**Hand-over after the visit to the nursery group**

The customer runs nurseries and wants every child checked at the door each morning. Today a teacher does it with a hand thermometer and a torch, and a queue builds up. They want a health screening kiosk on wheels, in the shape of a friendly robot figure. They expect 1,000 a year.

**The check**
- Children are three to six and stand on the floor. The smallest have their chins at about 800 mm, the tallest at 950 mm.
- Forehead temperature without contact, plus pictures of eyes, mouth and both hands, in three seconds. Some children won't bring their face close, so a second place to take a temperature is needed.
- The machine talks the child through it and reads the customer's ISO 14443 cards.
- The air before the face must be changed within 2 s, ready for the next child.

**Staff**
- Their software needs a 10-inch touch display. A standing adult must be able to read it. It must be out of the children's way when not needed and must not drop on fingers.
- One teacher rolls the kiosk into place, and it stays there during checks.

**Limits**
- In use, 650 mm wide by 600 mm deep at most, 1,150 mm high, 30 kg.
- Children lean: allow 200 N downward wherever a chin, or hands and wrists, can rest.
- A level pull of 35 N at 950 mm, in any direction, must not tip it.
- No cut edge where wrists rest.

**Site**
- Indoors, 5 to 35 °C, wiped down daily.
- The sites' wall adaptors give 12 V, 5 A. The kiosk may draw 35 W. No mains voltage inside.
- It must run for an hour through a power cut, warn staff, and shut down in order before the power is gone.
- Network by cable or radio, and a USB socket staff can reach.

Processes and suppliers are open.

# The design

**What a small child does to it**

Two loads size the body: 200 N down where the chin rests, and 200 N down on the edge where wrists lie. Both act at the front, well ahead of the centre of mass. The third is the 35 N pull at 950 mm, which is 33 N m about the wheels.

**One height for all chins**

A lift would suit every child, but chins differ by 150 mm and the next child arrives in 2 s. That means 75 mm/s toward a chin. I fix the height for the smallest child instead. Castors, base, column, torso and chin rest add up to a pad at about 773 mm. The tallest children stoop by about 180 mm.

**Steel where they lean, mouldings where it curves**

I consider a moulded torso. Its front edge would have to bridge a 200 mm opening. A strip 15 mm wide and 5 mm thick, loaded with 200 N at the middle and free at its ends, sees 160 MPa, several times what ABS bears. So base, column and torso are laser-cut, folded DC01 steel, welded and powder coated: 1.2 mm shells, 2 mm frames and floors, 3 mm column flanges. The head has double curves that sheet can't follow. At 1,000 a year it is moulded in ABS.

Under the chin rest a 2 mm steel channel, 250 mm long and 12 mm deep, is welded to the roof and the front frame. Alone and free at its ends it would see 92 MPa, at the cable hole in its middle. Four M6 screws join base to column and four more join column to torso.

**Staying on its wheels**

The base is 482 x 502 mm, with castors 388 mm apart across and 430 mm lengthwise. Each wheel trails 18 mm, so at worst the support shrinks by that much on every side. I estimate 27 kg, with the centre of mass 225 mm behind the torso's front. The front wheels can touch 46 mm behind that same line. The machine then tips forward at 27 x 9.81 x 0.179 / 0.95 = 50 N, and sideways at 49 N. The raised display shifts the centre of mass about 8 mm to its side, which leaves 47 N.

Two steel bars of 175 x 50 x 30 mm in the tail, 4.1 kg together, give 17 N of the forward figure. Without them it would tip at about 33 N and miss the target.

With a child on the chin rest, a front castor carries about 175 N of its rated 30 kg. The two front castors have toe brakes that lock wheel and swivel. With the wheels alone locked, the machine could still swing on them.

**The edge under the wrists**

The hands go into a recess 230 mm wide, 179 mm high and 119 mm deep. Its floor ends in an open hem, 5 mm in radius outside, that turns the cut edge back underneath. The hem hooks round the torso's floor. That floor has a large window just behind its front edge, which leaves a strip of 15 x 2 mm. Alone, the strip would see about 1,000 MPa. A 15 x 3 mm bar seam welded beneath makes it 5 mm thick and brings it to the 160 MPa above, before any help from the hem or the welded ends. DC01 may yield at 140 MPa, but the hem rests on the strip and is about six times as stiff: bearing the whole load, it would see 10,000 N mm / 186 mm³ = 54 MPa.

Behind the edge, the recess floor spans that window, 84 mm from front to back, so it is 2 mm thick. A strip as wide as a child's palm, 60 mm, then sees 105 MPa under 200 N. At 1 mm it would be 0.7 kg lighter, but see 420 MPa and might dent under a hand.

**Aiming at a face**

The chin pad fixes the face, so the sensors can stand still. The mouth camera sits about 25 mm above the pad, two eye cameras at 80 and 112 mm, and the thermometer at 140 mm. A fourth camera looks down at the hands through the recess roof.

The thermometer has a 10 degree field and sits in a hood that stands 30 mm out of the visor. At the middle of the chin rest its spot is 2 x 66 x tan 5° = 12 mm across. With a 50 degree field it would be about 61 mm, which takes in hair, and the child would have to lean in to 40 mm from the sensor to bring it to 37 mm. A second thermometer of the same kind, on the flank, reads a wrist.

The face's cameras and lights mount on one folded aluminium carrier, 2 mm thick. M5 bolts clamp it through the head and neck. Steel sleeves take the clamp, because ABS would creep under it.

**Changing the air**

A 50 mm radial blower draws air through some 280 holes of 2.2 mm in the jaw, then through a felt filter and a duct, and blows it out behind the head. I expect 65 L/min at 85 Pa, against the 170 Pa that the blower reaches with its outlet closed. The 1.5 L before the face is then changed in 1.4 s. The air takes 0.09 W, and the motor gives about 0.8 W at its rated 0.0015 N m and 5,000 rpm. The filter sits ahead of duct and blower, so both stay clean.

**A display that folds into the flank**

A display fixed at a readable angle would stand about 150 mm out of the side at a child's chest height. Mine lies in a pocket in the robot's left flank and swings up by 60 degrees. Two torque hinges hold 2 x 1.2 N m. The raised screen needs about 0.8 x 9.81 x 0.086 x sin 60° = 0.6 N m, so it stays at any angle. Lifting it takes under 17 N at the lower edge. Sponge strips fill most of the 12 mm gaps at its sides.

**Twelve volts throughout**

The adaptor plugs into a panel on the column's flank, beside fuse, switch, USB and Ethernet. Computer, cameras, display, lights, blower and voice add up to about 33 W. The backup pack holds 12.8 V x 6 Ah = 77 Wh, or 2.2 h at 35 W before losses. Its contacts report mains failure and low battery, so the machine can warn staff and shut down.

Leads rise through the column and the neck. The grommets at both ends of the column are wide enough for their plugs. Supply sockets that take the same plug share voltage and polarity. The display's leads have slack for its tilt. The computer is fanless, and the rear door has two rows of 19 vents.

**Building and opening it**

The neck bolts and chin screws go in from below through the torso's floor, so the head goes on before the column. The column's upper bolts are reached through windows in its foot, and the foot bolts through the hatch in the base.

For service, the leads are unplugged behind the rear door. Six screws then free the recess, which draws out forward with the front panel, hand camera, computer and boards. The backup pack is 42 mm high and drops out on its cover under the standing machine, which has 58 mm beneath it. Two screws free the jaw, and the filter peels off.

**Check against the brief**

- Height for the smallest child: met, pad at 773 mm for a chin at 800 mm. Whether the tallest keep still while they stoop is to be tested.
- Temperature, eyes, mouth and hands in three seconds: sensors fitted; time to be tested. Forehead readings depend on a chin that lies on the rest. The thermometer's accuracy has to be tested, and so does its aim: 140 mm above the pad, the spot may touch the smallest children's hair.
- Second temperature place: fitted. A wrist's skin is cooler than a forehead, so the reading that means fever has to be worked out. Voice: met, two 1 W loudspeakers. Cards: reader fitted; it lies about 11 mm above the steel roof, so its range is to be tested.
- Air changed in 2 s: 1.4 s expected, to be tested. It clears air between children; it doesn't catch a breath as it leaves the mouth.
- Display: size, folding and hold met; 10.1 inch, stands 1 mm out of the flank when folded, holds at any angle. Raised, its middle is about 675 mm above the floor; whether a standing adult can read the software there is to be tested.
- Size: met. 558 mm wide with the screen raised and 529 mm deep, both over swung castors and pedals; about 1,010 mm high. Allowed are 650, 600 and 1,150 mm.
- Mass: to be weighed. I estimate 27 kg, under the 30 allowed.
- 200 N on chin rest and recess edge: to be tested. Sums stay under 140 MPa for beam, strip with hem, and recess floor, but no frame has been loaded. Bending at the column's foot and in the front frame's feet has to be worked out before release, and so has 200 N on the moulded hands at the flanks.
- 35 N pull: met by calculation, 47 N at worst with nobody leaning on it, and 40 N forward while a child leans with 200 N on the very front of the recess edge.
- A child who hangs on the head: missed. That can exceed the figures above, so staff must stay near, and that isn't enough: straps from the torso's back to wall anchors must hold the machine during checks. The child's pull has to be worked out first, forward and sideways, then the straps, their hold on the torso and anchors that suit the customer's walls. The model that follows doesn't have them, and its release waits for them.
- Rolling and staying put: one person can roll it on a level floor, with about 13 N at 5% rolling resistance; door sills and holding are to be tested. The front brakes lock both wheels and swivels.
- No cut edge at the wrists: met.
- 12 V, no mains inside: met. 35 W: about 33 W during checks; to be tested while the pack recharges after a power cut. That leaves only some 2 W for charging, so the pack's whole intake is set to 35 W at most. It charges with what the checks leave and fills up overnight with the machine switched off.
- One hour on battery, warning and orderly shutdown: 2.2 h on paper, to be tested.
- 5 to 35 °C: to be tested at both ends. The plastic round the mouth light could come close to its limit if the light never went off, so it is lit only for checks; its temperature with the light stuck on has to be worked out before release.
- Wiping: smooth coated steel and mouldings outside; the customer's cleaner is to be tested on the plastics.
- Network and USB: met, by cable or wireless LAN; the USB socket is about 310 mm above the floor.

design.py (build123d, millimetres) builds the pieces and their assembly, and ends with product, the parts list, where each made piece names the folder of its shop programs. Its other words: bodies: what moves as one, the first standing still; joins: how the copies of a body hold; joints: a tree, each at 0 in the pose drawn; holds_by: the pair that keeps a setting, or hand, or load; stops: copies that meet at the end of a range; rolls: how it runs on the floor; cables: drawn only; order: each copy with the way it comes from, and how far; show: about six seconds of the product at work; along: threaded on before the wire is fixed; carries: the load of its use; yearly: how many are made in a year; spec: the ratings, loads, sizes and flows of such a product; drives: what moves each axis. Part 1 of 3:

FILE: design.py
from functools import cache
from math import cos, hypot, radians, sin, tan

from build123d import *


# ---------------------------------------------------------------- stock and standard holes
LIGHT, THIN, THICK = 1, 1.2, 2  # sheet: covers and liner, shells, frames and floors
SEAM = 0.1  # gap at a welded edge
EDGE_BREAK = 0.3  # brushed onto both sides of the cut edges that a hand can meet
DRAFT, RIB_T, ROOT_R = 1, 1.1, 0.6  # mouldings: degrees, ribs at their tip, inside corners
GATE_PAD, GATE_RELIEF = (4, 1.6, 1.4), 0.8  # a gate's scar stands free on a pad at the foot of a sloping wall, or in a relief of its seat
CLEAR = {2.2: 2.5, 2.5: 2.8, 2.9: 3.2, 3: 3.4, 4: 4.5, 5: 5.5, 6: 6.6}
PILOT = {2.2: 1.7, 2.9: 2.3}  # tapping screws in ABS
CLINCH_HOLE = {3: 4.2, 4: 5.4, 5: 6.4, 6: 8.7}
STANDOFF_HOLE, BOARD_POST_D, FACE_POST_D = 4.2, 5.4, 7.1  # barrels of self-clinching standoffs: M2.5 and M3, heavy M3, M4
SMALL_WAY, PLUG_WAY, LOOM_WAY = 12, 16, 26  # holes for grommets whose bores pass a JST PH plug of 2 poles, one of 4 poles, and an RJ45
PCB_T = 1.6
UP, DOWN, FORE, AFT, EAST, WEST = (0, 0, 1), (0, 0, -1), (0, -1, 0), (0, 1, 0), (1, 0, 0), (-1, 0, 0)


def grid(xs, ys):
    return [(x, y) for x in xs for y in ys]


def pair(half, middle=0):
    return middle - half, middle + half


# ---------------------------------------------------------------- base; origin under its middle
BASE_Y, BASE_Z = 243, 58
BASE_W, BASE_L, BASE_H = 482, 502, 117
BASE_SLANT = 35
HOOD_TOP_W, HOOD_R, HOOD_EDGE_Z = 390, 70, 27
FLOOR_W = 432
HATCH_W, HATCH_L, HATCH_Y = 224, 280, 10  # service opening underneath
HATCH_SCREWS = grid(pair(120), (20, 130)) + grid(pair(90), (-138,))
BRIDGE_W, BRIDGE_L, BRIDGE_FOOT = 236, 126, 20  # carries the column
BRIDGE_WINDOW = (80, 84)
PACK, PACK_Y = (170, 125, 42), 82  # backup pack, low enough to slide out under the standing robot
PACK_SCREWS = grid(pair(PACK[0] / 2 + 8), pair(30, PACK_Y))
PACK_POLES, PACK_POLE_Z = (-15, -5, 5, 15, -26), 24  # output, input, and the socket of its two status contacts
BALLAST, BALLAST_PITCH, BALLAST_THREAD = (175, 50, 30), 100, 13
BALLAST_AT = grid(pair(BALLAST[0] / 2 + 0.5), (201,))
BALLAST_HOLES = grid(pair(BALLAST_PITCH / 2), (0,))
BALLAST_BOLTS = [(x + u, y) for x, y in BALLAST_AT for u, _ in BALLAST_HOLES]

CASTERS = grid(pair(194), pair(215))
CASTER_PLATE, CASTER_HOLES = (38, 52, 2), grid(pair(12), pair(20))
WHEEL_D, WHEEL_W, TRAIL, AXLE_D = 42, 18, 18, 6
PEDAL_PIVOT, PEDAL_TRAVEL = (20, 47), 20
CASTER_SCREWS = [(x + u, y + v) for x, y in CASTERS for u, v in CASTER_HOLES]

# ---------------------------------------------------------------- column; origin at the foot of its front
COLUMN_Y = 122
COLUMN_W, COLUMN_D, COLUMN_H, COLUMN_TAPER = 298, 118, 315, 3
GROOVE_W, GROOVE_D = 56, 30
COLUMN_RETURN, COVER_LAP = 48, 20  # the returns reach in behind the rear bolts, whose pull they take from the flanges
FLANGE_T, FLANGE_PROUD = 3, 0.3  # the flanges carry the load, not the sheet's edge
BOLT_ROWS = pair(43, COLUMN_D / 2)
FOOT_BOLTS, TOP_BOLTS = grid(pair(104), BOLT_ROWS), grid(pair(86), BOLT_ROWS)  # all go in from below
FOOT_WINDOW, TOP_WINDOW, WINDOW_X = (56, 98), (76, 64), 38  # a driver reaches the top bolts through the foot's windows
RISER_Y, RISER_D = 73, 38  # cable way
SHOE_W, SHOE_L, SHOE_H = 118, 42, 45
KNEE_W, KNEE_H, KNEE_L, KNEE_Z = 110, 38, 10, 167
INLET_Y, INLET_Z, INLET_PANEL, INLET_CUTOUT = 62, 115, (56, 172), (38, 140)  # on the left leg
INLET_SCREWS = grid(pair(20), pair(78))
INLET_AT, FUSE_AT, SWITCH_AT, USB_AT, LAN_AT = -55, -29, -5, 21, 52
INLET_THREAD, FUSE_THREAD, DATA_THREAD = 16, 12, 22
SWITCH_CUTOUT = (19.4, 13.1)  # 19.2 x 12.9 once coated
SOCKET_L, INLET_L = 28, 16

# ---------------------------------------------------------------- torso; origin under the middle of its front
TORSO_W, TORSO_D, TORSO_H, TORSO_R = 304, 285, 265, 25
PANEL_T = 3
PANEL_SCREWS = grid(pair(121), (241,))
FRAME_OPENING = (264, 232)
FLOOR_WINDOW, FLOOR_WINDOW_Y, DRIVER_HOLE = (200, 84), 62, 20  # ways for a driver to the chin screws and the neck bolts
DOOR_OPENING, DOOR_SCREWS = (262, 227), grid(pair(141), (30, 130, 230))
VENT, VENT_PITCH, VENT_COUNT, VENT_ROWS = (40, 4), 10, 19, (55, 208)
RECESS_W, RECESS_H, RECESS_D, RECESS_R = 230, 183, 119, 22
SILL_R, SILL_LEG = 3, 11  # the recess floor ends in an open hem, which hooks round the torso floor and the sill bar
SILL_BAR = (280, 15, FLANGE_T)  # carries a child who leans on the sill across to the front frame
LINER_W, LINER_RIM_H, LINER_BACK_H = 260, 200, 212  # the liner draws out forward with panel, palm camera and tray
LINER_SCREWS = grid(pair(123), (30, 100))
HAND_H, HAND_L, HAND_T, HAND_Y, HAND_Z = 116, 43, 11, 12, 171
HAND_PITCH, HAND_SEAT_Z, HAND_WELL = 104, 3, 6.5  # screws from outside, sunk in the rim in counterbores to DIN 974
CHIN_W, CHIN_D, CHIN_H, CHIN_Y, CHIN_SAG, CHIN_PITCH = 62, 42, 20, 27, 3.5, 46
CHIN_PAD = (55, 36, 1)
BEAM_L, BEAM_W, BEAM_H = 250, 2 * (CHIN_Y - PANEL_T - THICK), 12  # channel under the chin rest
WRIST_D, WRIST_T, WRIST_Y, WRIST_Z, WRIST_SPIGOT = 68, 2.5, 93, 192, 24  # on the right flank
PALM_Y, PALM_WINDOW, PALM_BRACKET, PALM_STUD_PITCH = 62, 36, (88, 50, 33), 108  # hand camera
TRAY, TRAY_MIDDLE = (248, 200), (2, 111)
TRAY_POSTS, POST_L = grid(pair(100), pair(93, TRAY_MIDDLE[1])), 14
BOARD_LIFT = 6

# Circuit boards: size, screw holes and plugs, about each board's middle
COMPUTER_AT, COMPUTER_SIZE = (37, 109), 170  # mini-ITX, with its edge of ports uppermost
COMPUTER_HOLES = [(-78.74, 74.84), (78.74, 51.98), (-78.74, -80.1), (78.74, -80.1)]  # mini-ITX holes C, F, H and J
USB_A, USB_C, RJ45, SMA = (12.5, 5.2), (8.4, 2.6), (11.9, 8.4), (4.6, 4.6)  # mouths
COMPUTER_PORTS = {"screen": (-60, 4, USB_C), "upper": (-36, 6, USB_A), "lower": (-36, 14.5, USB_A), "mouth": (-12, 14.5, USB_A), "usb": (-12, 6, USB_A),
                  "lan": (14, 8, RJ45), "aerial": (44, 7, SMA)}  # along the edge, and over the board
COMPUTER_HEADERS = {"palm": (-62, 48), "sound": (-74, 34), "link": (-74, 16), "power": (-72, -60)}  # USB, audio, RS-232 and 12 V
HEADER_H, PORT_PLUG_L = 8, 35
POWER_AT, POWER_SIZE, POWER_HOLES = (-82, 59), (64, 70), grid(pair(27), pair(30))
POWER_PLUGS = {"in": (0, -28), "computer": (23, -15), "control": (0, 29), "screen": (23, 16)}
CONTROL_AT, CONTROL_SIZE, CONTROL_HOLES = (-82, 149), (64, 100), grid(pair(27), pair(45))
CONTROL_PLUGS = {"in": (0, -44), "loom": (4, 41), "link": (24, 6), "sound": (24, 30), "reader": (-22, 32), "wrist": (24, -4), "palm": (-24, 22), "pack": (-25, 4)}
HEAD_BOARD_AT, HEAD_BOARD_SIZE, HEAD_BOARD_HOLES = (-62, 130), (90, 56), grid(pair(40), pair(23))
HEAD_PLUGS = {"loom": (-20, -20), "mouth": (0, -21), "right eye": (10, -21), "fan": (20, -21), "right ear": (30, -21),
              "left eye": (-36, -9), "left ear": (-24, -9), "microphone": (-12, -9), "lamp 1": (0, -9), "lamp 2": (12, -9), "lamp 3": (24, -9),
              "forehead": (-35, 2), "near": (-21, 2)}
EYE_BOARD, EYE_BOARD_Y, EYE_BOARD_HOLES, EYE_PLUG = (60, 72), 99, [(0, -28), (0, 10)], (0, -10)
RING_BOARD, RING_HOLES, RING_PLUG, RING_BORE, RING_LED_R = (70, 34), [(-30, 11), (30, -11)], (-21, 0), 15, 11.5
EYE_LIFT, RING_LIFT = 10, 18

# ---------------------------------------------------------------- screen; origin on its hinge, z out of the glass
HINGE_X, HINGE_Y, HINGE_Z = 144, 148, 222
SCREEN_TILT = 60
SCREEN_W, SCREEN_H, SCREEN_HALF, SCREEN_R, SCREEN_WALL = 234, 190, 9, 7, 2
LCD, LCD_WINDOW, LCD_Y = (229, 149, 5), (218, 137), -84  # 10.1 inch, 16:10
SCALLOP_R = 15  # in the back's rim, behind the sponge strip: it clears the bezel's gate
GASKET_W, GASKET_T, GASKET_GAP = 4, 1, 0.7  # foam round the glass, squeezed 30%
BEZEL_FLOOR, BACK_FLOOR = SCREEN_HALF - SCREEN_WALL, 3 - SCREEN_HALF
DRIVER, DRIVER_AT = 56, (51, -112)  # its sockets point along the panel, toward the hinge, with 38 mm for their plugs
LCD_PLUGS, LCD_LEADS, LCD_LEAD_Z = pair(6, DRIVER_AT[0]), (4.5, 3), -2.2  # USB-C, and JST PH of 3 poles
GRIP, GRIP_AT, GRIP_SLANT = (30, 18), (DRIVER_AT[0], -35), 45
LEAD_WAY, LEAD_WAY_AT = (LOOM_WAY, 40), (DRIVER_AT[0], -28)
SCREEN_SCREWS = grid((*pair(70), 0), (-1.5,)) + grid((*pair(104), *pair(44)), (-170,))
SCOOP, SCOOP_Z = (64, 18), -2  # fingers hook behind the lower edge here, and lift with 16 N
FINGER_GAP, FINGER_SLOT = 12, 19  # between housing and steel: at the sides, where sponge fills it, and below
POCKET_W, POCKET_TOP, POCKET_BOTTOM, POCKET_WALL_Z = SCREEN_W + 2 * FINGER_GAP, 12, SCREEN_HALF - SCREEN_H - FINGER_SLOT, -15
BUMPER, BUMPER_TOP, BUMPER_Z = (9, 166, 10), -8, -1.5
BARREL_D, BARREL_L, SHAFT_D = 10, 28, 5  # two torque hinges of 1.2 N m; the raised screen weighs 0.6 N m
ARM, ARM_X, ARM_SCREWS = (14, 100, 4), 99, (-16, -88)
FOOT_T, FOOT_Z, FOOT_SCREWS = 5, -8, (-16, -38)
SHIM, SHIM_Z = (36, 15, 1), -5.5  # the screen goes in with this gap beside each foot; shims of 0.5, 0.8, 1, 1.2 or 1.5 then fill it as found
FOOT_X = POCKET_W / 2 - SHIM[2]
HINGE_NOTCH = ((22, 34), (HINGE_X + FOOT_Z - 6, HINGE_Z + sum(FOOT_SCREWS) / 2))  # in both frames, for the hinge screws and their driver

# ---------------------------------------------------------------- head; origin under the back of the face, y up, z forward
FACE_Y, NECK_H = 126, 12
NECK_W, NECK_D, NECK_R = 180, 105, 20
HEAD_W, HEAD_H, HEAD_D, HEAD_R, HEAD_WALL, HEAD_DRAFT = 258, 184, 137, 36, 3, 1
RIM_Z, FRAME_T, FACE_GAP = 5, 3, 0.4
HEAD_AXIS_Z = -69  # ears, cap and cable way
NECK_Z = -56
NECK_BOLTS, NECK_WAY = grid(pair(60), (-42, -92)), 25
SLEEVE_D = 10  # steel sleeves take the neck bolts' clamp past the plastic, and locate the head
NECK_PEGS, PEG_D, PEG_HOLE = grid(pair(35), (HEAD_AXIS_Z,)), 4, 4.6
SPACERS, SPACER_L = grid(pair(76), (163,)), 110  # from the carrier's top to the back of the head
PORT, PORT_Y, PORT_COVER, COVER_T = (192, 74), 107, (216, 86), 2  # opening in the back of the head, behind all its plugs
PORT_SCREWS = grid(pair(102), pair(28, PORT_Y))
JAW_H, JAW_SLANT, JAW_T = 62, 21, 2.5
INTAKE_D, INTAKE_PITCH, INTAKE_COUNT = 2.2, 4.5, (41, 9)  # the jaw's fine perforation, as holes that core pins can form
FILTER, FILTER_R, FILTER_HOLE = (192, 49, 1.5), 3, (35, 37.5)  # lies on the back of the perforation and hugs the mouth light
PLENUM_W, PLENUM_Y = 196, 6  # walls in the jaw lead the filtered air to the duct
VISOR_W, VISOR_H, VISOR_R, VISOR_T, WEB_T = 220, 102, 22, 2, 1.3
BROW_Y, BROW_SLOT, BROW_PITCH = 173, (100, 5), 152
JAW_SCREWS, JAW_SEAT_Z, JAW_WELL = grid(pair(111), (45,)), 10, 8.2
LIMITER_D = 6  # steel sleeves in the face frame take the clamp of its four screws past the plastic; the lower two locate the jaw
EYES, EYE_FOOT, EYE_W, EYE_H, EYE_STROKE, EYE_LEDGE = pair(60), 67, 54, 65, 11, 1.4
EYE_CAMERAS, PUPIL_D, PANE_D = (85, 118), 10, 12
CAMERA_SIZE, CAMERA_HOLES, LENS_D, LENS_L = 32, [(-14, -14), (14, 14)], 14, 19  # M12 lens module
EYE_CAMERA_LIFT, DEEP_CAMERA_LIFT = 2, 14
MOUTH_LENS_L, COLLAR_Z, SEAL_T = 29, 8, 3  # the mouth's lens passes a seal and a collar, and ends ahead of its lamp
MOUTH_Y, MOUTH_D, MOUTH_SEAT, MOUTH_BORE, DIFFUSER_D, DIFFUSER_WALL = 31, 47, 44, 35.8, 34.5, 1.6
NOSE_Y, NOSE_W, NOSE_H, NOSE_L, NOSE_TIP, NOSE_PITCH = 146, 48, 33, 30, 19, 37
NOSE_PROPS = grid(pair(25.5), (NOSE_Y - 5,))  # take a forehead's push to the carrier
SENSOR_WAY_Y, SENSOR_HOLE = 150, 13  # for the plugs of thermometer and proximity sensor
CAN_D, CAN_HOLE = 9.2, 9.5  # TO-39 thermopile
EAR_Y, EAR_D, EAR_L, GRILLE_D, GRILLE_H, EAR_SEAT_Z = 91, 82, 19, 60, 11, 17
EAR_SCREWS = [(25 * cos(radians(a)), 25 * sin(radians(a))) for a in (90, 210, 330)]
SPEAKER_D, SPEAKER_BASKET = 40, 34
CAP_W, CAP_D, CAP_H, CAP_WALL, CAP_PITCH = 128, 104, 28, 2.5, 80
CAP_WELLS, WELL_D, WELL_Z = grid(pair(21), pair(20)), 8, 6  # one in each facet: the microphone, then three lamps
BOOT_D, BOOT_L = 8.6, 5  # the microphone's rubber boot grips in its well, and keeps the speakers' hum from it
ANTENNA_D, ANTENNA_H, ANTENNA_HOLE = 18, 33, 6.5
CARRIER_Z, CARRIER_W, CARRIER_H, CARRIER_FOOT = -23, 240, 179, (180, 82)
FAN_AT, FAN_SIZE, FAN_T, FAN_HOLES = (72, 35.5), 50, 15, [(-20, -20), (20, 20)]  # radial blower
FAN_INLET, OUTLET_W, FAN_WALL = 31, 20, 1.2
OUTLET_Y, COWL_L, COWL_R = (FAN_SIZE - OUTLET_W) / 2, 40, 1  # a cowl on the duct turns the blower's stream out through the back of the head
EXHAUST_SLOT, EXHAUST_PITCH, EXHAUST_COUNT = (16, 3), 5.2, 7
DUCT_L, DUCT_MOUTH, DUCT_ROOT, DUCT_WALL = 117.5, 32, 39, 1.6
DUCT_SEAL = (27, 39, 3)  # foam ring behind the face frame, which the duct's mouth squeezes by 30%


# ---------------------------------------------------------------- places
def aim(point, way, x_dir=None):
    return Location(Plane(point, x_dir=x_dir, z_dir=way))


def slope(degrees):
    return tan(radians(degrees))


def column_half(z):
    return COLUMN_W / 2 - z * slope(COLUMN_TAPER)


def jaw_front(y):
    return FRAME_T + JAW_T / cos(radians(JAW_SLANT)) + (JAW_H - y) * slope(JAW_SLANT)


TORSO_Z = BASE_Z + BASE_H + COLUMN_H
INSIDE = TORSO_W / 2 - THIN
LINER_ROOF = RECESS_H + LIGHT
DOOR_Y = TORSO_D - LIGHT
END_Y = BASE_L / 2 - THIN / cos(radians(BASE_SLANT))
COVER_SCREWS = [(s * (column_half(z) - COLUMN_RETURN + COVER_LAP / 2), z) for s in (-1, 1) for z in (25, COLUMN_H / 2, COLUMN_H - 25)]
BROW_SCREWS = grid(pair(BROW_PITCH / 2), (BROW_Y,))
HEAD_SHRINK = -HEAD_AXIS_Z * slope(HEAD_DRAFT)

BASE = Pos(0, BASE_Y, BASE_Z)
END = Pos(0, -END_Y, 0) * Rot(90 - BASE_SLANT, 0, 0)
COLUMN = Pos(0, COLUMN_Y, BASE_Z + BASE_H)
INLET = Pos(column_half(INLET_Z), INLET_Y, INLET_Z) * Rot(0, -COLUMN_TAPER, 0) * aim((0, 0, 0), EAST, AFT)
TORSO = Pos(0, 0, TORSO_Z)
HINGE = aim((HINGE_X, HINGE_Y, HINGE_Z), EAST, AFT)
SCREEN = TORSO * HINGE
TRAY_FACE = TORSO * aim((0, RECESS_D + THICK + POST_L + THICK, 0), AFT, WEST)
PALM = TORSO * aim((0, PALM_Y, LINER_ROOF + VISOR_T + PALM_BRACKET[2] - THICK), DOWN, EAST)
CHIN = TORSO * Pos(0, CHIN_Y, TORSO_H)
WRIST = TORSO * aim((-TORSO_W / 2, WRIST_Y, WRIST_Z), WEST, AFT)
HANDS = [TORSO * aim((s * TORSO_W / 2, HAND_Y, HAND_Z), (s, 0, 0), UP) for s in (-1, 1)]
NECK = TORSO * Pos(0, FACE_Y, TORSO_H)
FACE = NECK * aim((0, 0, NECK_H), FORE, EAST)
LEAN = Rot(-HEAD_DRAFT, 0, 0)  # the shell leans back by its draft, so that its floor lies level
SHELL = FACE * LEAN
CARRIER = FACE * Pos(0, 0, CARRIER_Z)
MOUTH = CARRIER * Pos(0, MOUTH_Y, 0)
JAW_DEPTH = JAW_T / cos(radians(JAW_SLANT))
FILTER_SEAT = FACE * Pos(0, MOUTH_Y, jaw_front(MOUTH_Y) - JAW_DEPTH) * Rot(-JAW_SLANT, 0, 0)
NOSE = FACE * Pos(0, NOSE_Y, WEB_T + VISOR_T)
EARS = [Pos(s * (HEAD_W / 2 - HEAD_SHRINK), EAR_Y, HEAD_AXIS_Z) * Rot(0, s * (90 + HEAD_DRAFT), 0) for s in (-1, 1)]
CAP = Pos(0, HEAD_H - HEAD_SHRINK, HEAD_AXIS_Z) * Rot(-90 - HEAD_DRAFT, 0, 0)
FAN = SHELL * Pos(*FAN_AT, HEAD_WALL - HEAD_D)
COMPUTER = TRAY_FACE * Pos(*COMPUTER_AT, BOARD_LIFT)
POWER = TRAY_FACE * Pos(*POWER_AT, BOARD_LIFT)
CONTROL = TRAY_FACE * Pos(*CONTROL_AT, BOARD_LIFT)
HEAD_BOARD = CARRIER * Pos(*HEAD_BOARD_AT, -THICK - BOARD_LIFT) * Rot(0, 180, 0)
EYE_BOARDS = [CARRIER * Pos(x, EYE_BOARD_Y, EYE_LIFT) for x in EYES]
RING_BOARDS = [place * Pos(0, 0, RING_LIFT) for place in (MOUTH, PALM)]
CAMERAS = [CARRIER * Pos(0, y, EYE_CAMERA_LIFT) for y in EYE_CAMERAS] + [place * Pos(0, 0, DEEP_CAMERA_LIFT) for place in (MOUTH, PALM)]
SPACER_ENDS = [CARRIER * Pos(x, y, -THICK - SPACER_L) for x, y in SPACERS]
CASTER_PLACES = [Pos(x, BASE_Y + y, 0) for x, y in CASTERS]
BRAKED = (0, 2)  # the front casters


# ---------------------------------------------------------------- features
def level(z):
    return Plane.XY.offset(z)


def upright(y):
    return Plane.XZ.offset(-y)


def sideways(x):
    return Plane.YZ.offset(x)


def far_face(line, t):
    """The corners of a sheet's other face, t to the left of line."""
    ways = [(Vector(b) - Vector(a)).normalized() for a, b in zip(line, line[1:])]
    lefts = [Vector(-w.Y, w.X) for w in ways]
    mitres = [(a + b) / (1 + a.dot(b)) for a, b in zip(lefts[:1] + lefts, lefts + lefts[-1:])]
    return [tuple(Vector(p) + m * t)[:2] for p, m in zip(line, mitres)]


def bent(line, t, r=None):
    """Section of bent sheet: one face runs along line, the metal lies to its left, and r is the inner radius."""
    r, other = r or t, far_face(line, t)
    with BuildSketch() as section:
        Polygon(*line, *reversed(other), align=None)
        for a, b, c, d in zip(line, line[1:], line[2:], other[1:]):
            turns_left = (Vector(b) - Vector(a)).cross(Vector(c) - Vector(b)).Z > 0
            for corner, radius in zip((b, d), (r + t, r) if turns_left else (r, r + t)):
                fillet(section.vertices().sort_by_distance((*corner, 0))[0], radius)
    return section.sketch


def arch(width, bottom, top, r):
    """A rectangle whose upper corners are round."""
    with BuildSketch() as outline:
        with Locations((0, (bottom + top) / 2)):
            Rectangle(width, top - bottom)
        fillet(outline.vertices().group_by(Axis.Y)[-1], r)
    return outline.sketch


def rounded(width, height, r, at=(0, 0)):
    with BuildSketch() as outline:
        with Locations(at):
            RectangleRounded(width, height, r)
    return outline.sketch


def oval(width, height):
    with BuildSketch() as outline:
        SlotOverall(max(width, height), min(width, height), rotation=90 * (height > width))
    return outline.sketch


def holes(plane, d, points, depth=4):
    """Round holes that reach depth to both sides of the plane."""
    with BuildSketch(plane) as circles:
        with Locations(*points):
            Circle(d / 2)
    extrude(circles.sketch, amount=depth, both=True, mode=Mode.SUBTRACT)


def window(plane, outline, depth=4):
    extrude(plane * outline, amount=depth, both=True, mode=Mode.SUBTRACT)


def posts(points, d, root, tip, mode=Mode.ADD):
    """Drafted round bosses along z, d across at their tip."""
    height = abs(tip - root)
    radii = (d / 2 + height * slope(DRAFT), d / 2)
    with Locations(*[(x, y, (root + tip) / 2) for x, y in points]):
        Cone(*(radii if tip > root else radii[::-1]), height, mode=mode)


def pilots(points, thread, depth):
    """Cored holes for tapping screws that enter at the points and run along z."""
    mouth = PILOT[thread] / 2 + 0.05
    with Locations(*points):
        Cone(mouth, mouth - depth * slope(0.6), depth, align=(Align.CENTER, Align.CENTER, Align.MIN), mode=Mode.SUBTRACT)


def rib(at, length, width, root, tip, mode=Mode.ADD):
    """A drafted rib along z, length by width at its tip."""
    grow = 2 * abs(tip - root) * slope(DRAFT)
    loft([Pos(*at, root) * Face.make_rect(length + grow, width + grow), Pos(*at, tip) * Face.make_rect(length, width)], ruled=True, mode=mode)


def gate_pad(x, y):
    """An upright land just inside the point where a rim crosses the x or the y axis."""
    width, depth, height = GATE_PAD
    inset = 1 - depth / 2 / hypot(x, y)
    rib((x * inset, y * inset), *((depth, width) if x else (width, depth)), 0, height)


def sharp_edges(part):
    """The edges at which two faces meet at an angle, each with the normals of both."""
    sides = {}
    for face in part.faces():
        for edge in face.edges():
            sides.setdefault(edge, []).append(face.normal_at(edge @ 0.5))
    return {edge: normals for edge, normals in sides.items() if len(normals) == 2 and normals[0].get_angle(normals[1]) > 30}


def inside_corners(part):
    """The edges at which two faces meet in a sharp hollow angle."""
    return ShapeList(edge for edge, (a, b) in sharp_edges(part).items() if part.is_inside(edge @ 0.5 + (a - b) * 0.05))


def break_edges(sheet, t, size, welds=()):
    """Breaks the cut edges along both faces of a sheet that is t thick; size 0 leaves it as cut. welds: points of the edges that a seam takes in."""
    if size:
        chamfer([edge for edge in sharp_edges(sheet) if abs(edge.length - t) > 0.01 and all(edge.distance_to(point) > SEAM for point in welds)], size)


def roots(part, z):
    """The edges round the ribs and bosses that stand free on the floor at the height z."""
    floor = part.faces().filter_by(Plane.XY).filter_by_position(Axis.Z, z - 0.01, z + 0.01).sort_by(SortBy.AREA)[-1]
    return floor.inner_wires().edges()


def block(size, at, mode=Mode.ADD):
    """A box that stands on the point."""
    with Locations(at):
        Box(*size, align=(Align.CENTER, Align.CENTER, Align.MIN), mode=mode)


def rod(d, z0, z1, at=(0, 0), mode=Mode.ADD):
    with Locations((*at, (z0 + z1) / 2)):
        Cylinder(d / 2, abs(z1 - z0), mode=mode)


def turned(*profile):
    """A body of revolution about z, through (radius, z)."""
    with BuildPart() as body:
        with BuildSketch(Plane.XZ):
            Polygon(*profile, align=None)
        revolve(axis=Axis.Z)
    return body.part


def pan(width, height, depth, t, open_bottom=False):
    """A folded tray: its floor lies on z = 0, and its side flanges cover the ends of the other two."""
    x, y, bend, gap = width / 2, height / 2, 2 * t, 0.2
    low = -y if open_bottom else bend - y
    with BuildPart() as tray:
        extrude(upright(y - bend) * bent([(-x, depth), (-x, 0), (x, 0), (x, depth)], t), amount=y - bend - low)
        line = [(-y, depth), (-y, 0), (y, 0), (y, depth)]
        extrude(Plane.YZ * bent(line[open_bottom:], t), amount=x - bend, both=True)
        for side in (-1, 1):
            block((t, height, depth - bend - 0.5), (side * (x - t / 2), 0, bend + 0.5))
            if side > 0 or not open_bottom:
                block((width - 2 * (t + gap), t, depth - bend - 0.5), (0, side * (y - t / 2), bend + 0.5))
    return tray.part


# ---------------------------------------------------------------- base
HOOD_LINE = [(BASE_W / 2, HOOD_EDGE_Z), (HOOD_TOP_W / 2, BASE_H), (-HOOD_TOP_W / 2, BASE_H), (-BASE_W / 2, HOOD_EDGE_Z)]
HOOD_LIP = far_face(HOOD_LINE, THIN)[0]
FLOOR_LINE = [HOOD_LIP, (FLOOR_W / 2, THICK), (-FLOOR_W / 2, THICK), (-HOOD_LIP[0], HOOD_LIP[1])]
LIP_WELDS = [(x, 0, HOOD_LIP[1]) for x in pair(HOOD_LIP[0])]  # hood and floor meet corner to corner, and the seam fills the outside
BRIDGE_Y = COLUMN_Y - BASE_Y + COLUMN_D / 2
BASE_BOLTS = [(x, y + COLUMN_Y - BASE_Y) for x, y in FOOT_BOLTS]
BASE_RISER = (0, RISER_Y + COLUMN_Y - BASE_Y)


def base_skin(line, r):
    """A face of a sheet that runs the length of the base, trimmed to the two slanted ends."""
    with BuildPart() as body:
        with BuildSketch(Plane.XZ) as section:
            Polygon(*line, align=None)
            fillet([section.vertices().sort_by_distance((*corner, 0))[0] for corner in line[1:3]], r)
        extrude(amount=BASE_L, both=True)
        for turn in (0, 180):
            split(bisect_by=Plane(Rot(0, 0, turn) * END), keep=Keep.BOTTOM)
    chord = body.faces().sort_by_distance((0, 0, line[0][1]))[0]
    return Shell([face for face in body.faces() if abs(face.normal_at().Y) < 0.01 and face != chord])


def make_base_hood(edge=EDGE_BREAK):
    with BuildPart() as hood:
        add(Solid.thicken(base_skin(HOOD_LINE, HOOD_R), -THIN))
        break_edges(hood.part, THIN, edge, LIP_WELDS)
        holes(level(BASE_H), CLEAR[6], BASE_BOLTS)
        holes(level(BASE_H), RISER_D, [BASE_RISER])
    return hood.part


def make_base_floor(edge=EDGE_BREAK):
    with BuildPart() as floor:
        add(Solid.thicken(base_skin(FLOOR_LINE, THICK), THICK))
        window(Plane.XY, rounded(HATCH_W, HATCH_L, 10, (0, HATCH_Y)))
        break_edges(floor.part, THICK, edge, LIP_WELDS)
        holes(Plane.XY, CLINCH_HOLE[4], HATCH_SCREWS)
        holes(Plane.XY, CLINCH_HOLE[5], CASTER_SCREWS)
        holes(Plane.XY, CLEAR[6], BALLAST_BOLTS)
    return floor.part


def make_base_end(edge=EDGE_BREAK):
    under = far_face(FLOOR_LINE, THICK)
    with BuildPart() as end:
        with BuildPart(mode=Mode.PRIVATE) as body:
            with BuildSketch(Plane.XZ) as outline:
                Polygon(*HOOD_LINE, *reversed(under), align=None)
                fillet(outline.vertices().group_by(Axis.Y)[-1], HOOD_R)
                fillet(outline.vertices().group_by(Axis.Y)[0], 2 * THICK)
            extrude(amount=BASE_L)
            split(bisect_by=Plane(END), keep=Keep.BOTTOM)
        extrude(END.inverse() * body.faces().sort_by(Axis.Y)[0], amount=THIN, dir=UP)
        break_edges(end.part, THIN, edge)
    return end.part


def make_bridge():
    x, top = BRIDGE_W / 2, BASE_H - THIN
    line = [(x + BRIDGE_FOOT, 2 * THICK), (x, 2 * THICK), (x, top), (-x, top), (-x, 2 * THICK), (-x - BRIDGE_FOOT, 2 * THICK)]
    with BuildPart() as bridge:
        extrude(upright(BRIDGE_Y) * bent(line, THICK), amount=BRIDGE_L / 2, both=True)
        holes(level(top), CLEAR[6], BASE_BOLTS)
        holes(level(top), LOOM_WAY, [BASE_RISER])
        window(Plane.YZ, rounded(*BRIDGE_WINDOW, 15, (BRIDGE_Y, BASE_H / 2)), x + THICK)
    return bridge.part


def make_bottom_cover(edge=EDGE_BREAK):
    with BuildPart() as cover:
        extrude(rounded(HATCH_W + 32, HATCH_L + 32, 8, (0, HATCH_Y)), amount=-LIGHT)
        break_edges(cover.part, LIGHT, edge)
        holes(Plane.XY, CLEAR[4], HATCH_SCREWS)
        holes(Plane.XY, CLINCH_HOLE[4], PACK_SCREWS)
    return cover.part


def make_ballast_bar():
    with BuildPart() as bar:
        block(BALLAST, (0, 0, 0))
        holes(Plane.XY, 6, BALLAST_HOLES, BALLAST_THREAD)
        holes(Plane.XY, 5, BALLAST_HOLES, BALLAST_THREAD + 3)
    return bar.part


# ---------------------------------------------------------------- column
def make_column():
    x, g, joint = COLUMN_W / 2, GROOVE_W / 2, 70
    groove = [(-joint, 0), (-g, 0), (-g, GROOVE_D), (g, GROOVE_D), (g, 0), (joint, 0)]
    flank = [(g + 25 - x, 0), (0, 0), (0, COLUMN_D), (-COLUMN_RETURN, COLUMN_D)]
    with BuildPart() as column:
        extrude(Plane(Pos(x, 0, 0) * Rot(0, -COLUMN_TAPER, 0)).offset(-20) * bent(flank, THIN), amount=COLUMN_H + 40)
        mirror(about=Plane.YZ)
        extrude(bent(groove, THIN), amount=COLUMN_H)
        split(bisect_by=level(FLANGE_PROUD), keep=Keep.TOP)
        split(bisect_by=level(COLUMN_H - FLANGE_PROUD), keep=Keep.BOTTOM)
        holes(upright(COLUMN_D), CLINCH_HOLE[4], COVER_SCREWS)
        window(Plane(INLET), rounded(*INLET_CUTOUT, 4))
        holes(Plane(INLET), CLINCH_HOLE[3], INLET_SCREWS)
    return column.part


def column_flange(z, hole, bolts, opening):
    """The plate that closes the column, welded all round; its upper face is at the height z, where the flanks are clamped against it."""
    play = THIN + SEAM
    with BuildPart() as flange:
        with BuildSketch():
            add(rounded(2 * (column_half(z) - THIN), COLUMN_D - 2 * play, 2, (0, COLUMN_D / 2)))
            add(rounded(GROOVE_W + 2 * play, 2 * (GROOVE_D + play), 2 * THIN + SEAM), mode=Mode.SUBTRACT)
            corners = [v for v in vertices().group_by(Axis.Y)[0] if abs(v.X) < GROOVE_W]
            fillet(corners, 2)
        extrude(amount=FLANGE_T)
        holes(Plane.XY, hole, bolts)
        for x in pair(WINDOW_X + opening[0] / 2):
            window(Plane.XY, rounded(*opening, 5, (x, COLUMN_D / 2)))
        holes(Plane.XY, RISER_D, [(0, RISER_Y)])
    return flange.part


def make_foot_flange():
    return column_flange(FLANGE_T, CLINCH_HOLE[6], FOOT_BOLTS, FOOT_WINDOW)


def make_top_flange():
    return column_flange(COLUMN_H, CLEAR[6], TOP_BOLTS, TOP_WINDOW)


def make_shoe():
    return pan(SHOE_W, SHOE_H, SHOE_L, THIN, open_bottom=True)


def make_knee():
    x, y, bend = KNEE_W / 2, KNEE_H / 2, 2 * THIN
    rise = KNEE_L - THIN * cos(radians(45))
    with BuildPart() as knee:
        extrude(Plane.YZ * bent([(-y, KNEE_L), (-y, 0), (y, 0), (y + rise, rise)], THIN), amount=x - bend, both=True)
        extrude(Plane.XZ * bent([(-x, KNEE_L), (-x, 0), (x, 0), (x, KNEE_L)], THIN), amount=y - bend, both=True)
        with BuildSketch(sideways(-x), sideways(x - THIN)):
            Polygon((-y, bend + 0.5), (y + bend, bend + 0.5), (y + rise, rise), (y + rise, KNEE_L), (-y, KNEE_L), align=None)
        extrude(amount=THIN)
    return knee.part


def make_column_cover(edge=EDGE_BREAK):
    low, high = 1, COLUMN_H - 1
    foot, top = (column_half(z) - COLUMN_RETURN + COVER_LAP for z in (low, high))
    with BuildPart() as cover:
        with BuildSketch() as outline:
            Polygon((-foot, low), (foot, low), (top, high), (-top, high), align=None)
            fillet(outline.vertices(), 3)
        extrude(amount=LIGHT)
        break_edges(cover.part, LIGHT, edge)
        holes(Plane.XY, CLEAR[4], COVER_SCREWS)
    return cover.part


def make_inlet_panel(edge=EDGE_BREAK):
    with BuildPart() as panel:
        extrude(rounded(*INLET_PANEL, 5), amount=THIN)
        break_edges(panel.part, THIN, edge)
        holes(Plane.XY, CLEAR[3], INLET_SCREWS)
        for thread, y in ((INLET_THREAD, INLET_AT), (FUSE_THREAD, FUSE_AT), (DATA_THREAD, USB_AT), (DATA_THREAD, LAN_AT)):
            holes(Plane.XY, thread + 0.4, [(0, y)])
        block((*SWITCH_CUTOUT, THIN), (0, SWITCH_AT, 0), Mode.SUBTRACT)
    return panel.part


# ---------------------------------------------------------------- torso
POCKET_H, POCKET_Y = POCKET_TOP - POCKET_BOTTOM, (POCKET_TOP + POCKET_BOTTOM) / 2
HAND_SCREWS = grid(pair(HAND_PITCH / 2), (0,))
CHIN_SCREWS = grid(pair(CHIN_PITCH / 2), (0,))
PALM_STUDS = grid(pair(PALM_STUD_PITCH / 2), (0,))
TORSO_BOLTS = [(x, y + COLUMN_Y) for x, y in TOP_BOLTS]
ROOF_BOLTS = [(x, FACE_Y - z) for x, z in NECK_BOLTS]


def torso_section(play):
    """The room inside the torso's shell, less play at the sides and the roof."""
    return arch(2 * (INSIDE - play), 0, TORSO_H - THIN - play, TORSO_R - THIN - play)


def make_torso_shell(edge=EDGE_BREAK):
    x, roof = TORSO_W / 2, level(TORSO_H)
    with BuildPart() as shell:
        extrude(upright(TORSO_D) * bent([(x, 0), (x, TORSO_H), (-x, TORSO_H), (-x, 0)], THIN, TORSO_R - THIN), amount=TORSO_D)
        window(Plane(HINGE).offset(x - HINGE_X), rounded(POCKET_W, POCKET_H, 3, (0, POCKET_Y)))
        break_edges(shell.part, THIN, edge)
        for side in (-x, x):
            holes(sideways(side), CLEAR[3], [(HAND_Y, HAND_Z + z) for z, _ in HAND_SCREWS])
        holes(sideways(-x), WRIST_SPIGOT + 2 * ROOT_R, [(WRIST_Y, WRIST_Z)])
        holes(roof, CLEAR[2.9], [(u, CHIN_Y) for u, _ in CHIN_SCREWS])
        holes(roof, PLUG_WAY, [(0, CHIN_Y)])
        holes(roof, CLEAR[5], ROOF_BOLTS)
        holes(roof, PEG_HOLE, [(u, FACE_Y - z) for u, z in NECK_PEGS])
        holes(roof, RISER_D, [(0, FACE_Y - HEAD_AXIS_Z)])
    return shell.part


def make_torso_floor(edge=EDGE_BREAK):
    start, end, flange = PANEL_T + THICK, DOOR_Y - THICK, 16
    with BuildPart() as floor:
        extrude(upright(end) * bent([(-INSIDE, flange), (-INSIDE, 0), (INSIDE, 0), (INSIDE, flange)], THICK), amount=end - start)
        window(Plane.XY, rounded(*FLOOR_WINDOW, 10, (0, FLOOR_WINDOW_Y)))
        holes(Plane.XY, DRIVER_HOLE, ROOF_BOLTS)
        break_edges(floor.part, THICK, edge)
        holes(Plane.XY, CLINCH_HOLE[6], TORSO_BOLTS)
        holes(Plane.XY, CLEAR[4], LINER_SCREWS)
        holes(Plane.XY, LOOM_WAY, [(0, COLUMN_Y + RISER_Y)])
    return floor.part


def make_sill_bar():
    with BuildPart() as bar:
        extrude(rounded(*SILL_BAR[:2], 2), amount=SILL_BAR[2])
    return bar.part


def make_roof_beam():
    y = BEAM_W / 2
    with BuildPart() as beam:
        extrude(Plane.YZ * bent([(y, -BEAM_H), (y, 0), (-y, 0), (-y, -BEAM_H)], THICK), amount=BEAM_L / 2, both=True)
        holes(Plane.XY, CLEAR[2.9], CHIN_SCREWS)
        holes(Plane.XY, PLUG_WAY + 6, [(0, 0)])
    return beam.part


def make_hand_strap():
    with BuildPart() as strap:
        extrude(rounded(HAND_H, HAND_T, 2), amount=THICK)
        holes(Plane.XY, CLINCH_HOLE[3], HAND_SCREWS)
    return strap.part


def make_front_frame():
    with BuildPart() as frame:
        extrude(torso_section(SEAM), amount=THICK)
        window(Plane.XY, arch(FRAME_OPENING[0], -1, FRAME_OPENING[1], 3))
        window(Plane.XY, rounded(*HINGE_NOTCH[0], 5, HINGE_NOTCH[1]))
        holes(Plane.XY, CLINCH_HOLE[4], PANEL_SCREWS)
    return frame.part


def make_rear_frame():
    with BuildPart() as frame:
        extrude(torso_section(SEAM), amount=THICK)
        window(Plane.XY, rounded(*DOOR_OPENING, 10, (0, TORSO_H / 2)))
        window(Plane.XY, rounded(*HINGE_NOTCH[0], 5, HINGE_NOTCH[1]))
        holes(Plane.XY, CLINCH_HOLE[4], DOOR_SCREWS)
    return frame.part


def make_rear_door(edge=EDGE_BREAK):
    with BuildPart() as door:
        with BuildSketch():
            add(torso_section(0.6))
            with Locations(*[(0, z) for z in VENT_ROWS]):
                with GridLocations(VENT_PITCH, 0, VENT_COUNT, 1):
                    SlotOverall(*VENT, rotation=90, mode=Mode.SUBTRACT)
        extrude(amount=LIGHT)
        break_edges(door.part, LIGHT, edge)
        holes(Plane.XY, CLEAR[4], DOOR_SCREWS)
    return door.part


def recess_outline():
    return arch(RECESS_W, -1, RECESS_H, RECESS_R)


def make_front_panel():
    with BuildPart() as panel:
        extrude(torso_section(0.6), amount=PANEL_T)
        window(Plane.XY, recess_outline())
        holes(Plane.XY, 5, PANEL_SCREWS)
    return panel.part


def make_screen_pocket():
    depth = INSIDE - HINGE_X - POCKET_WALL_Z + THIN
    wall = level(POCKET_WALL_Z)
    with BuildPart() as pocket:
        with Locations((0, POCKET_Y, POCKET_WALL_Z - THIN)):
            add(pan(POCKET_W + 2 * THIN, POCKET_H + 2 * THIN, depth, THIN))
        for x in pair(POCKET_W / 2):
            holes(sideways(x), CLEAR[4], grid(FOOT_SCREWS, (FOOT_Z,)))
        window(wall * Pos(*LEAD_WAY_AT), oval(*LEAD_WAY))
    return pocket.part


def make_liner_hood():
    x, foot = RECESS_W / 2 + LIGHT, 2 * THICK
    with BuildPart() as hood:
        extrude(upright(RECESS_D) * bent([(x, foot), (x, LINER_ROOF), (-x, LINER_ROOF), (-x, foot)], LIGHT, RECESS_R), amount=RECESS_D - PANEL_T - LIGHT)
        holes(level(LINER_ROOF), PALM_WINDOW, [(0, PALM_Y)])
        holes(level(LINER_ROOF), 3, [(u, PALM_Y) for u, _ in PALM_STUDS])
    return hood.part


def make_liner_rim():
    with BuildPart() as rim:
        extrude(arch(LINER_W, 2 * THICK, LINER_RIM_H, 10), amount=LIGHT)
        window(Plane.XY, recess_outline())
    return rim.part


def make_liner_floor():
    back, margin, nose = RECESS_D + THICK, 112, SILL_R + THICK
    with BuildPart() as floor:
        with BuildSketch(Plane.YZ):
            with Locations((nose, THICK - SILL_R)):
                Circle(nose)
                Circle(SILL_R, mode=Mode.SUBTRACT)
                Rectangle(nose, 2 * nose, align=(Align.MIN, Align.CENTER), mode=Mode.SUBTRACT)
            with Locations((nose, THICK - 2 * SILL_R)):
                Rectangle(SILL_LEG, THICK, align=(Align.MIN, Align.MAX))
            add(bent([(nose, THICK), (back, THICK), (back, LINER_BACK_H)], THICK))
        extrude(amount=RECESS_W / 2 - 0.3, both=True)
        extrude(level(THICK) * rounded(LINER_W, margin - 6, 3, (0, margin / 2 + 3)), amount=THICK)
        extrude(upright(back) * rounded(RECESS_W + 8, LINER_BACK_H - 10, 3, (0, LINER_BACK_H / 2 + 5)), amount=THICK)
        holes(level(THICK), CLINCH_HOLE[4], LINER_SCREWS)
    return floor.part


def camera_seat(plane, at):
    """Holes for a camera's standoffs and its plug."""
    holes(plane, STANDOFF_HOLE, [(at[0] + x, at[1] + y) for x, y in CAMERA_HOLES])
    holes(plane, PLUG_WAY, [at])


def ring_seat(plane, at):
    """Holes for a ring light's standoffs and its lead."""
    holes(plane, STANDOFF_HOLE, [(at[0] + x, at[1] + y) for x, y in RING_HOLES])
    holes(plane, SMALL_WAY, [(at[0] + RING_PLUG[0], at[1] + RING_PLUG[1])])


def make_palm_bracket():
    x, tip, foot = PALM_BRACKET[0] / 2, PALM_STUD_PITCH / 2 + 7, PALM_BRACKET[2] - 2 * THICK
    with BuildPart() as bracket:
        line = [(-tip, foot), (-x, foot), (-x, -THICK), (x, -THICK), (x, foot), (tip, foot)]
        extrude(Plane.XZ * bent(line, THICK), amount=PALM_BRACKET[1] / 2, both=True)
        camera_seat(Plane.XY, (0, 0))
        ring_seat(Plane.XY, (0, 0))
        holes(level(foot), CLEAR[3], PALM_STUDS)
    return bracket.part


def make_palm_diffuser():
    with BuildPart() as diffuser:
        extrude(rounded(PALM_STUD_PITCH + 14, PALM_BRACKET[1], 3), amount=VISOR_T)
        holes(Plane.XY, CLEAR[3], PALM_STUDS)
        holes(Plane.XY, RING_BORE, [(0, 0)])
    return diffuser.part


TRAY_STANDOFFS = [(at[0] + x, at[1] + y) for at, points in ((COMPUTER_AT, COMPUTER_HOLES), (POWER_AT, POWER_HOLES), (CONTROL_AT, CONTROL_HOLES)) for x, y in points]


def make_tray():
    with BuildPart() as tray:
        extrude(rounded(*TRAY, 6, TRAY_MIDDLE), amount=-THICK)
        window(Plane.XY, rounded(110, 110, 15, COMPUTER_AT))
        holes(Plane.XY, CLEAR[4], TRAY_POSTS)
        holes(Plane.XY, BOARD_POST_D, TRAY_STANDOFFS)
    return tray.part

def hand_body(wall):
    sunk = 4
    with BuildPart() as body:
        with BuildSketch(Plane.XZ):
            with Locations((0, -sunk)):
                Ellipse(HAND_H / 2 - wall, HAND_L + sunk - wall)
        extrude(amount=HAND_T, both=True)
        rib((0, 0), 2 * HAND_H, HAND_T - 2 * wall - 1.6, -1, HAND_L + 2, Mode.INTERSECT)
        if not wall:
            fillet([edge for edge in body.edges() if edge.center().Z > HAND_L / 4], 2)
        split(bisect_by=Plane.XY, keep=Keep.TOP)
    return body.part


def make_hand():
    with BuildPart() as hand:
        add(hand_body(0))
        with BuildPart(mode=Mode.SUBTRACT):
            add(hand_body(2))
            for x, _ in HAND_SCREWS:
                rib((x, 0), HAND_WELL + 3.5, HAND_T, HAND_L, 0, Mode.SUBTRACT)
        fillet(inside_corners(hand.part), ROOT_R)
        posts(HAND_SCREWS, HAND_WELL, HAND_L, HAND_SEAT_Z, Mode.SUBTRACT)
        posts(HAND_SCREWS, CLEAR[3], 0, HAND_SEAT_Z, Mode.SUBTRACT)
        gate_pad(-HAND_H / 2, 0)
    return hand.part


CHIN_RADIUS = (CHIN_W / 2) ** 2 / (2 * CHIN_SAG)
CHIN_WALL, READER = 2.2, (32, 24, 4)
READER_TOP = CHIN_H - CHIN_SAG - CHIN_WALL - 1.5


def make_chin_rest():
    saddle = Plane.XZ * Pos(0, CHIN_H - CHIN_SAG + CHIN_RADIUS)
    with BuildPart() as rest:
        extrude(rounded(CHIN_W, CHIN_D, 5), amount=CHIN_H + 2, taper=2 * DRAFT)
        with Locations(saddle):
            Cylinder(CHIN_RADIUS, 2 * CHIN_D, mode=Mode.SUBTRACT)
        fillet(rest.faces().filter_by(GeomType.CYLINDER).sort_by(SortBy.AREA)[-1].edges(), 2)
        with BuildPart(mode=Mode.SUBTRACT):
            extrude(rounded(CHIN_W - 2 * CHIN_WALL, CHIN_D - 2 * CHIN_WALL, 3), amount=CHIN_H, taper=2 * DRAFT)
            with Locations(saddle):
                Cylinder(CHIN_RADIUS + CHIN_WALL, 2 * CHIN_D, mode=Mode.SUBTRACT)
            for y in pair(READER[1] / 2 - 3):
                rib((0, y), READER[0], RIB_T, CHIN_H, READER_TOP, Mode.SUBTRACT)
            posts(CHIN_SCREWS, 6, CHIN_H, 0, Mode.SUBTRACT)
        fillet(inside_corners(rest.part), ROOT_R)
        pilots(CHIN_SCREWS, 2.9, 16)
    return rest.part


def make_wrist_window():
    r, s = WRIST_D / 2, WRIST_SPIGOT / 2
    with BuildPart() as disc:
        add(turned((CAN_HOLE / 2, 0), (s - 2, 0), (s - 1.9, -2.5), (s - 0.4, -2.5), (s, -2), (s, 0), (r, 0), (r - 0.05, 1), (r - 2, WRIST_T), (CAN_HOLE / 2 + 1.2, WRIST_T), (CAN_HOLE / 2, 1.5)))
        fillet(inside_corners(disc.part), ROOT_R)
    return disc.part


# ---------------------------------------------------------------- screen
def screen_half(floor, edge):
    """Half of the screen's housing, hollow from its seam to the inner face at z = floor."""
    middle, side = (0, SCREEN_HALF - SCREEN_H / 2), 1 if floor > 0 else -1
    with BuildPart() as half:
        extrude(rounded(SCREEN_W, SCREEN_H, SCREEN_R, middle), amount=side * SCREEN_HALF, taper=DRAFT)
        fillet(half.faces().sort_by(Axis.Z)[-1 if side > 0 else 0].edges(), edge)
        with BuildPart(mode=Mode.SUBTRACT) as room:
            extrude(rounded(SCREEN_W - 2 * SCREEN_WALL, SCREEN_H - 2 * SCREEN_WALL, SCREEN_R - SCREEN_WALL, middle), amount=floor, taper=DRAFT)
            fillet(room.faces().sort_by(Axis.Z)[-1 if side > 0 else 0].edges(), ROOT_R)
    return half.part


def hinge_notches():
    """Seats for the hinges' barrels, half in each side of the housing's seam."""
    with BuildPart() as notches:
        with Locations(*[aim((x, 0, 0), EAST) for x in pair(SCREEN_W / 2 - 3)]):
            Cylinder(BARREL_D / 2 + 0.1, 10)
    return notches.part


def gate_relief():
    with BuildPart() as relief:
        with Locations(aim((SCREEN_W / 2, LCD_Y, SCALLOP_R - GATE_RELIEF), EAST, UP)):
            Cylinder(SCALLOP_R, 3 * SCREEN_WALL)
    return relief.part


LCD_BACK = BEZEL_FLOOR - GASKET_GAP - LCD[2]
ARM_HOLES = grid(pair(ARM_X), ARM_SCREWS)


def make_screen_bezel():
    floor = BEZEL_FLOOR
    with BuildPart() as bezel:
        add(screen_half(floor, 3))
        posts(SCREEN_SCREWS, 6, floor, 0)
        for y in pair(LCD[1] / 2 + 0.8, LCD_Y):
            rib((0, y), 100, RIB_T, floor, LCD_BACK + 1)
        fillet(roots(bezel.part, floor), ROOT_R)
        pilots(SCREEN_SCREWS, 2.9, floor + 0.3)
        extrude(level(floor) * rounded(*LCD_WINDOW, 2, (0, LCD_Y)), amount=SCREEN_WALL, taper=-20, mode=Mode.SUBTRACT)
        add(hinge_notches(), mode=Mode.SUBTRACT)
    return bezel.part


def make_screen_back():
    floor, edge, (width, reach) = BACK_FLOOR, SCREEN_HALF - SCREEN_H, SCOOP
    with BuildPart() as back:
        add(screen_half(floor, 4))
        posts(SCREEN_SCREWS, 9.5, floor - 1, 0)
        for y in pair(LCD[1] / 2 - 5, LCD_Y):
            rib((0, y), 110, RIB_T, floor, LCD_BACK)
        for x in pair(LCD[0] / 2 - 5):
            rib((x, LCD_Y - 10), RIB_T, 90, floor, LCD_BACK)
        fillet(roots(back.part, floor), ROOT_R)
        rib((0, edge + reach / 2 + 1.5), width + 2 * SCREEN_WALL, reach + 1, floor, 0)
        extrude(level(SCOOP_Z) * rounded(width, 2 * reach, 3, (0, edge)), amount=-SCREEN_HALF, taper=-DRAFT, mode=Mode.SUBTRACT)
        posts(SCREEN_SCREWS, 6.2, -SCREEN_HALF, -3, Mode.SUBTRACT)
        holes(Plane.XY, CLEAR[2.9], SCREEN_SCREWS)
        holes(level(floor), CLEAR[4], ARM_HOLES)
        window(level(floor) * Pos(*GRIP_AT), oval(*GRIP))
        add([hinge_notches(), gate_relief()], mode=Mode.SUBTRACT)
    return back.part


def make_hinge_shim():
    """It slides in from outside, over the foot's two screws."""
    length, height, t = SHIM
    with BuildPart() as shim:
        with BuildSketch() as outline:
            with Locations((sum(FOOT_SCREWS) / 2, SHIM_Z)):
                Rectangle(length, height)
            for y in FOOT_SCREWS:
                SlotCenterPoint((y, FOOT_Z - height), (y, FOOT_Z), CLEAR[4], mode=Mode.SUBTRACT)
            corners = outline.vertices().group_by(Axis.Y)
            fillet(corners[0] + corners[-1], 1)
        extrude(amount=t)
    return shim.part


# ---------------------------------------------------------------- head
def make_neck():
    middle, deck = (0, -NECK_Z), NECK_H - 2.5
    bolts, pegs = [(x, -z) for x, z in NECK_BOLTS], [(x, -z) for x, z in NECK_PEGS]
    with BuildPart() as neck:
        extrude(rounded(NECK_W, NECK_D, NECK_R, middle), amount=NECK_H, taper=DRAFT)
        with BuildPart(mode=Mode.SUBTRACT):
            extrude(rounded(NECK_W - 5, NECK_D - 5, NECK_R - 2.5, middle), amount=deck, taper=DRAFT)
            posts(bolts, SLEEVE_D + 4.5, deck, 0, Mode.SUBTRACT)
            for y in {y for _, y in bolts}:
                rib((0, y), NECK_W, 1.6, deck, 0, Mode.SUBTRACT)
        posts(pegs, PEG_D, deck, -3)
        fillet(inside_corners(neck.part), ROOT_R)
        chamfer(neck.edges().group_by(Axis.Z)[0], 0.8)
        posts(bolts, SLEEVE_D + 0.1, 0, NECK_H, Mode.SUBTRACT)
        holes(level(NECK_H), NECK_WAY, [(0, -HEAD_AXIS_Z)], 3)
    return neck.part


def head_body(wall, edge):
    ahead = 40
    grown = 2 * (ahead * slope(HEAD_DRAFT) - wall)
    with BuildPart() as body:
        extrude(level(ahead) * rounded(HEAD_W + grown, HEAD_H + grown, HEAD_R + grown / 2, (0, HEAD_H / 2)), amount=wall - HEAD_D - ahead, taper=HEAD_DRAFT)
        fillet(body.faces().sort_by(Axis.Z)[0].edges(), edge)
    return body.part


def before_the_rim():
    """All that lies in front of the head shell's rim, which is upright beside the visor and leans out along the jaw."""
    knee = JAW_H + (jaw_front(JAW_H) - RIM_Z) / slope(JAW_SLANT)
    with BuildPart() as room:
        with BuildSketch(Plane(LEAN.inverse() * Location(Plane.YZ))):
            Polygon((-80, jaw_front(-80)), (knee, RIM_Z), (HEAD_H + 80, RIM_Z), (HEAD_H + 80, 150), (-80, 150), align=None)
        extrude(amount=HEAD_W, both=True)
    return room.part


def head_shell_holes():
    """Holes that are drilled after moulding: (place with z out of the shell, diameter)."""
    drivers = grid(pair(CAP_PITCH / 2), (HEAD_AXIS_Z + HEAD_H * slope(HEAD_DRAFT),))  # in line with the cap's screws
    floor = [(LEAN.inverse() * aim((x, 0, z), FORE), d) for points, d in ((NECK_BOLTS, SLEEVE_D + 0.2), (drivers, 10), ([(0, HEAD_AXIS_Z)], NECK_WAY)) for x, z in points]
    ears = [(ear * Pos(x, y), d) for ear in EARS for points, d in ((EAR_SCREWS, CLEAR[2.9]), ([(0, 0)], 10)) for x, y in points]
    crown = [(CAP * Pos(x, y), d) for points, d in ((CAP_SCREWS, CLEAR[2.9]), ([(0, 0), *CAP_WELLS], 10)) for x, y in points]
    return floor + ears + crown


def head_moulding():
    with BuildPart() as shell:
        add(head_body(0, 8))
        add(head_body(HEAD_WALL, 8 - HEAD_WALL), mode=Mode.SUBTRACT)
        add(before_the_rim(), mode=Mode.SUBTRACT)
        with BuildSketch(Plane(Pos(*FAN_AT, -HEAD_D) * Pos(-(FAN_SIZE + COWL_L - DUCT_WALL) / 2, OUTLET_Y))):  # exhaust grille
            with GridLocations(EXHAUST_PITCH, 0, EXHAUST_COUNT, 1):
                SlotOverall(*EXHAUST_SLOT, rotation=90)
        extrude(amount=HEAD_WALL, mode=Mode.SUBTRACT)
        holes(level(-HEAD_D), CLEAR[2.9], [(FAN_AT[0] + x, FAN_AT[1] + y) for x, y in FAN_HOLES])
        for seat in (SHELL.inverse() * end for end in SPACER_ENDS):  # dimples, square to the spacers
            add(seat * turned((0, 0), (5.5, 0), (7.5, -2.5), (0, -2.5)))
            add(seat * turned((0, -HEAD_WALL), (4.3, -HEAD_WALL), (5.5, -6), (0, -6)), mode=Mode.SUBTRACT)
            holes(level(-HEAD_D), CLEAR[4], [(seat.position.X, seat.position.Y)], 6)
        ledge, (width, height) = COVER_T - HEAD_D, PORT_COVER  # the cover lies flush in a rebate
        extrude(level(HEAD_WALL - HEAD_D) * rounded(width + 2 * HEAD_WALL, height + 2 * HEAD_WALL, 8 + HEAD_WALL, (0, PORT_Y)), amount=COVER_T, taper=20)
        extrude(level(ledge) * rounded(width + 0.6, height + 0.6, 8.3, (0, PORT_Y)), amount=-COVER_T, taper=-DRAFT, mode=Mode.SUBTRACT)
        window(level(ledge), rounded(*PORT, 6, (0, PORT_Y)))
        posts(PORT_SCREWS, 6, ledge + HEAD_WALL, ledge + 10)
        pilots([(x, y, ledge) for x, y in PORT_SCREWS], 2.9, 8.5)
    return shell.part


def grille_slots(radii, width, spokes):
    with BuildSketch() as slots:
        for r in sorted(radii, reverse=True):
            Circle(r + width / 2)
            Circle(r - width / 2, mode=Mode.SUBTRACT)
        with PolarLocations(max(radii), spokes, 45):
            Rectangle(2 * max(radii), 2.2, mode=Mode.SUBTRACT)
        fillet(slots.vertices(), ROOT_R)
    return slots.sketch


def make_head_shell():
    with BuildPart() as shell:
        add(head_moulding())
        for place, d in head_shell_holes():
            holes(Plane(place), d, [(0, 0)])
    return shell.part


def make_head_cover():
    with BuildPart() as cover:
        extrude(rounded(*PORT_COVER, 8, (0, PORT_Y)), amount=COVER_T)
        holes(Plane.XY, CLEAR[2.9], PORT_SCREWS)
    return cover.part


def face_outline():
    inset = HEAD_WALL + FACE_GAP
    return rounded(HEAD_W - 2 * inset, HEAD_H - 2 * inset, HEAD_R - inset, (0, HEAD_H / 2))


def visor_outline(inset):
    return arch(VISOR_W - 2 * inset, JAW_H + inset, JAW_H + VISOR_H - inset, VISOR_R - inset)


SPIGOT_D, KEY_W = DIFFUSER_D - 2 * DIFFUSER_WALL + 0.6, 1.4  # the mouth diffuser's pilot and key
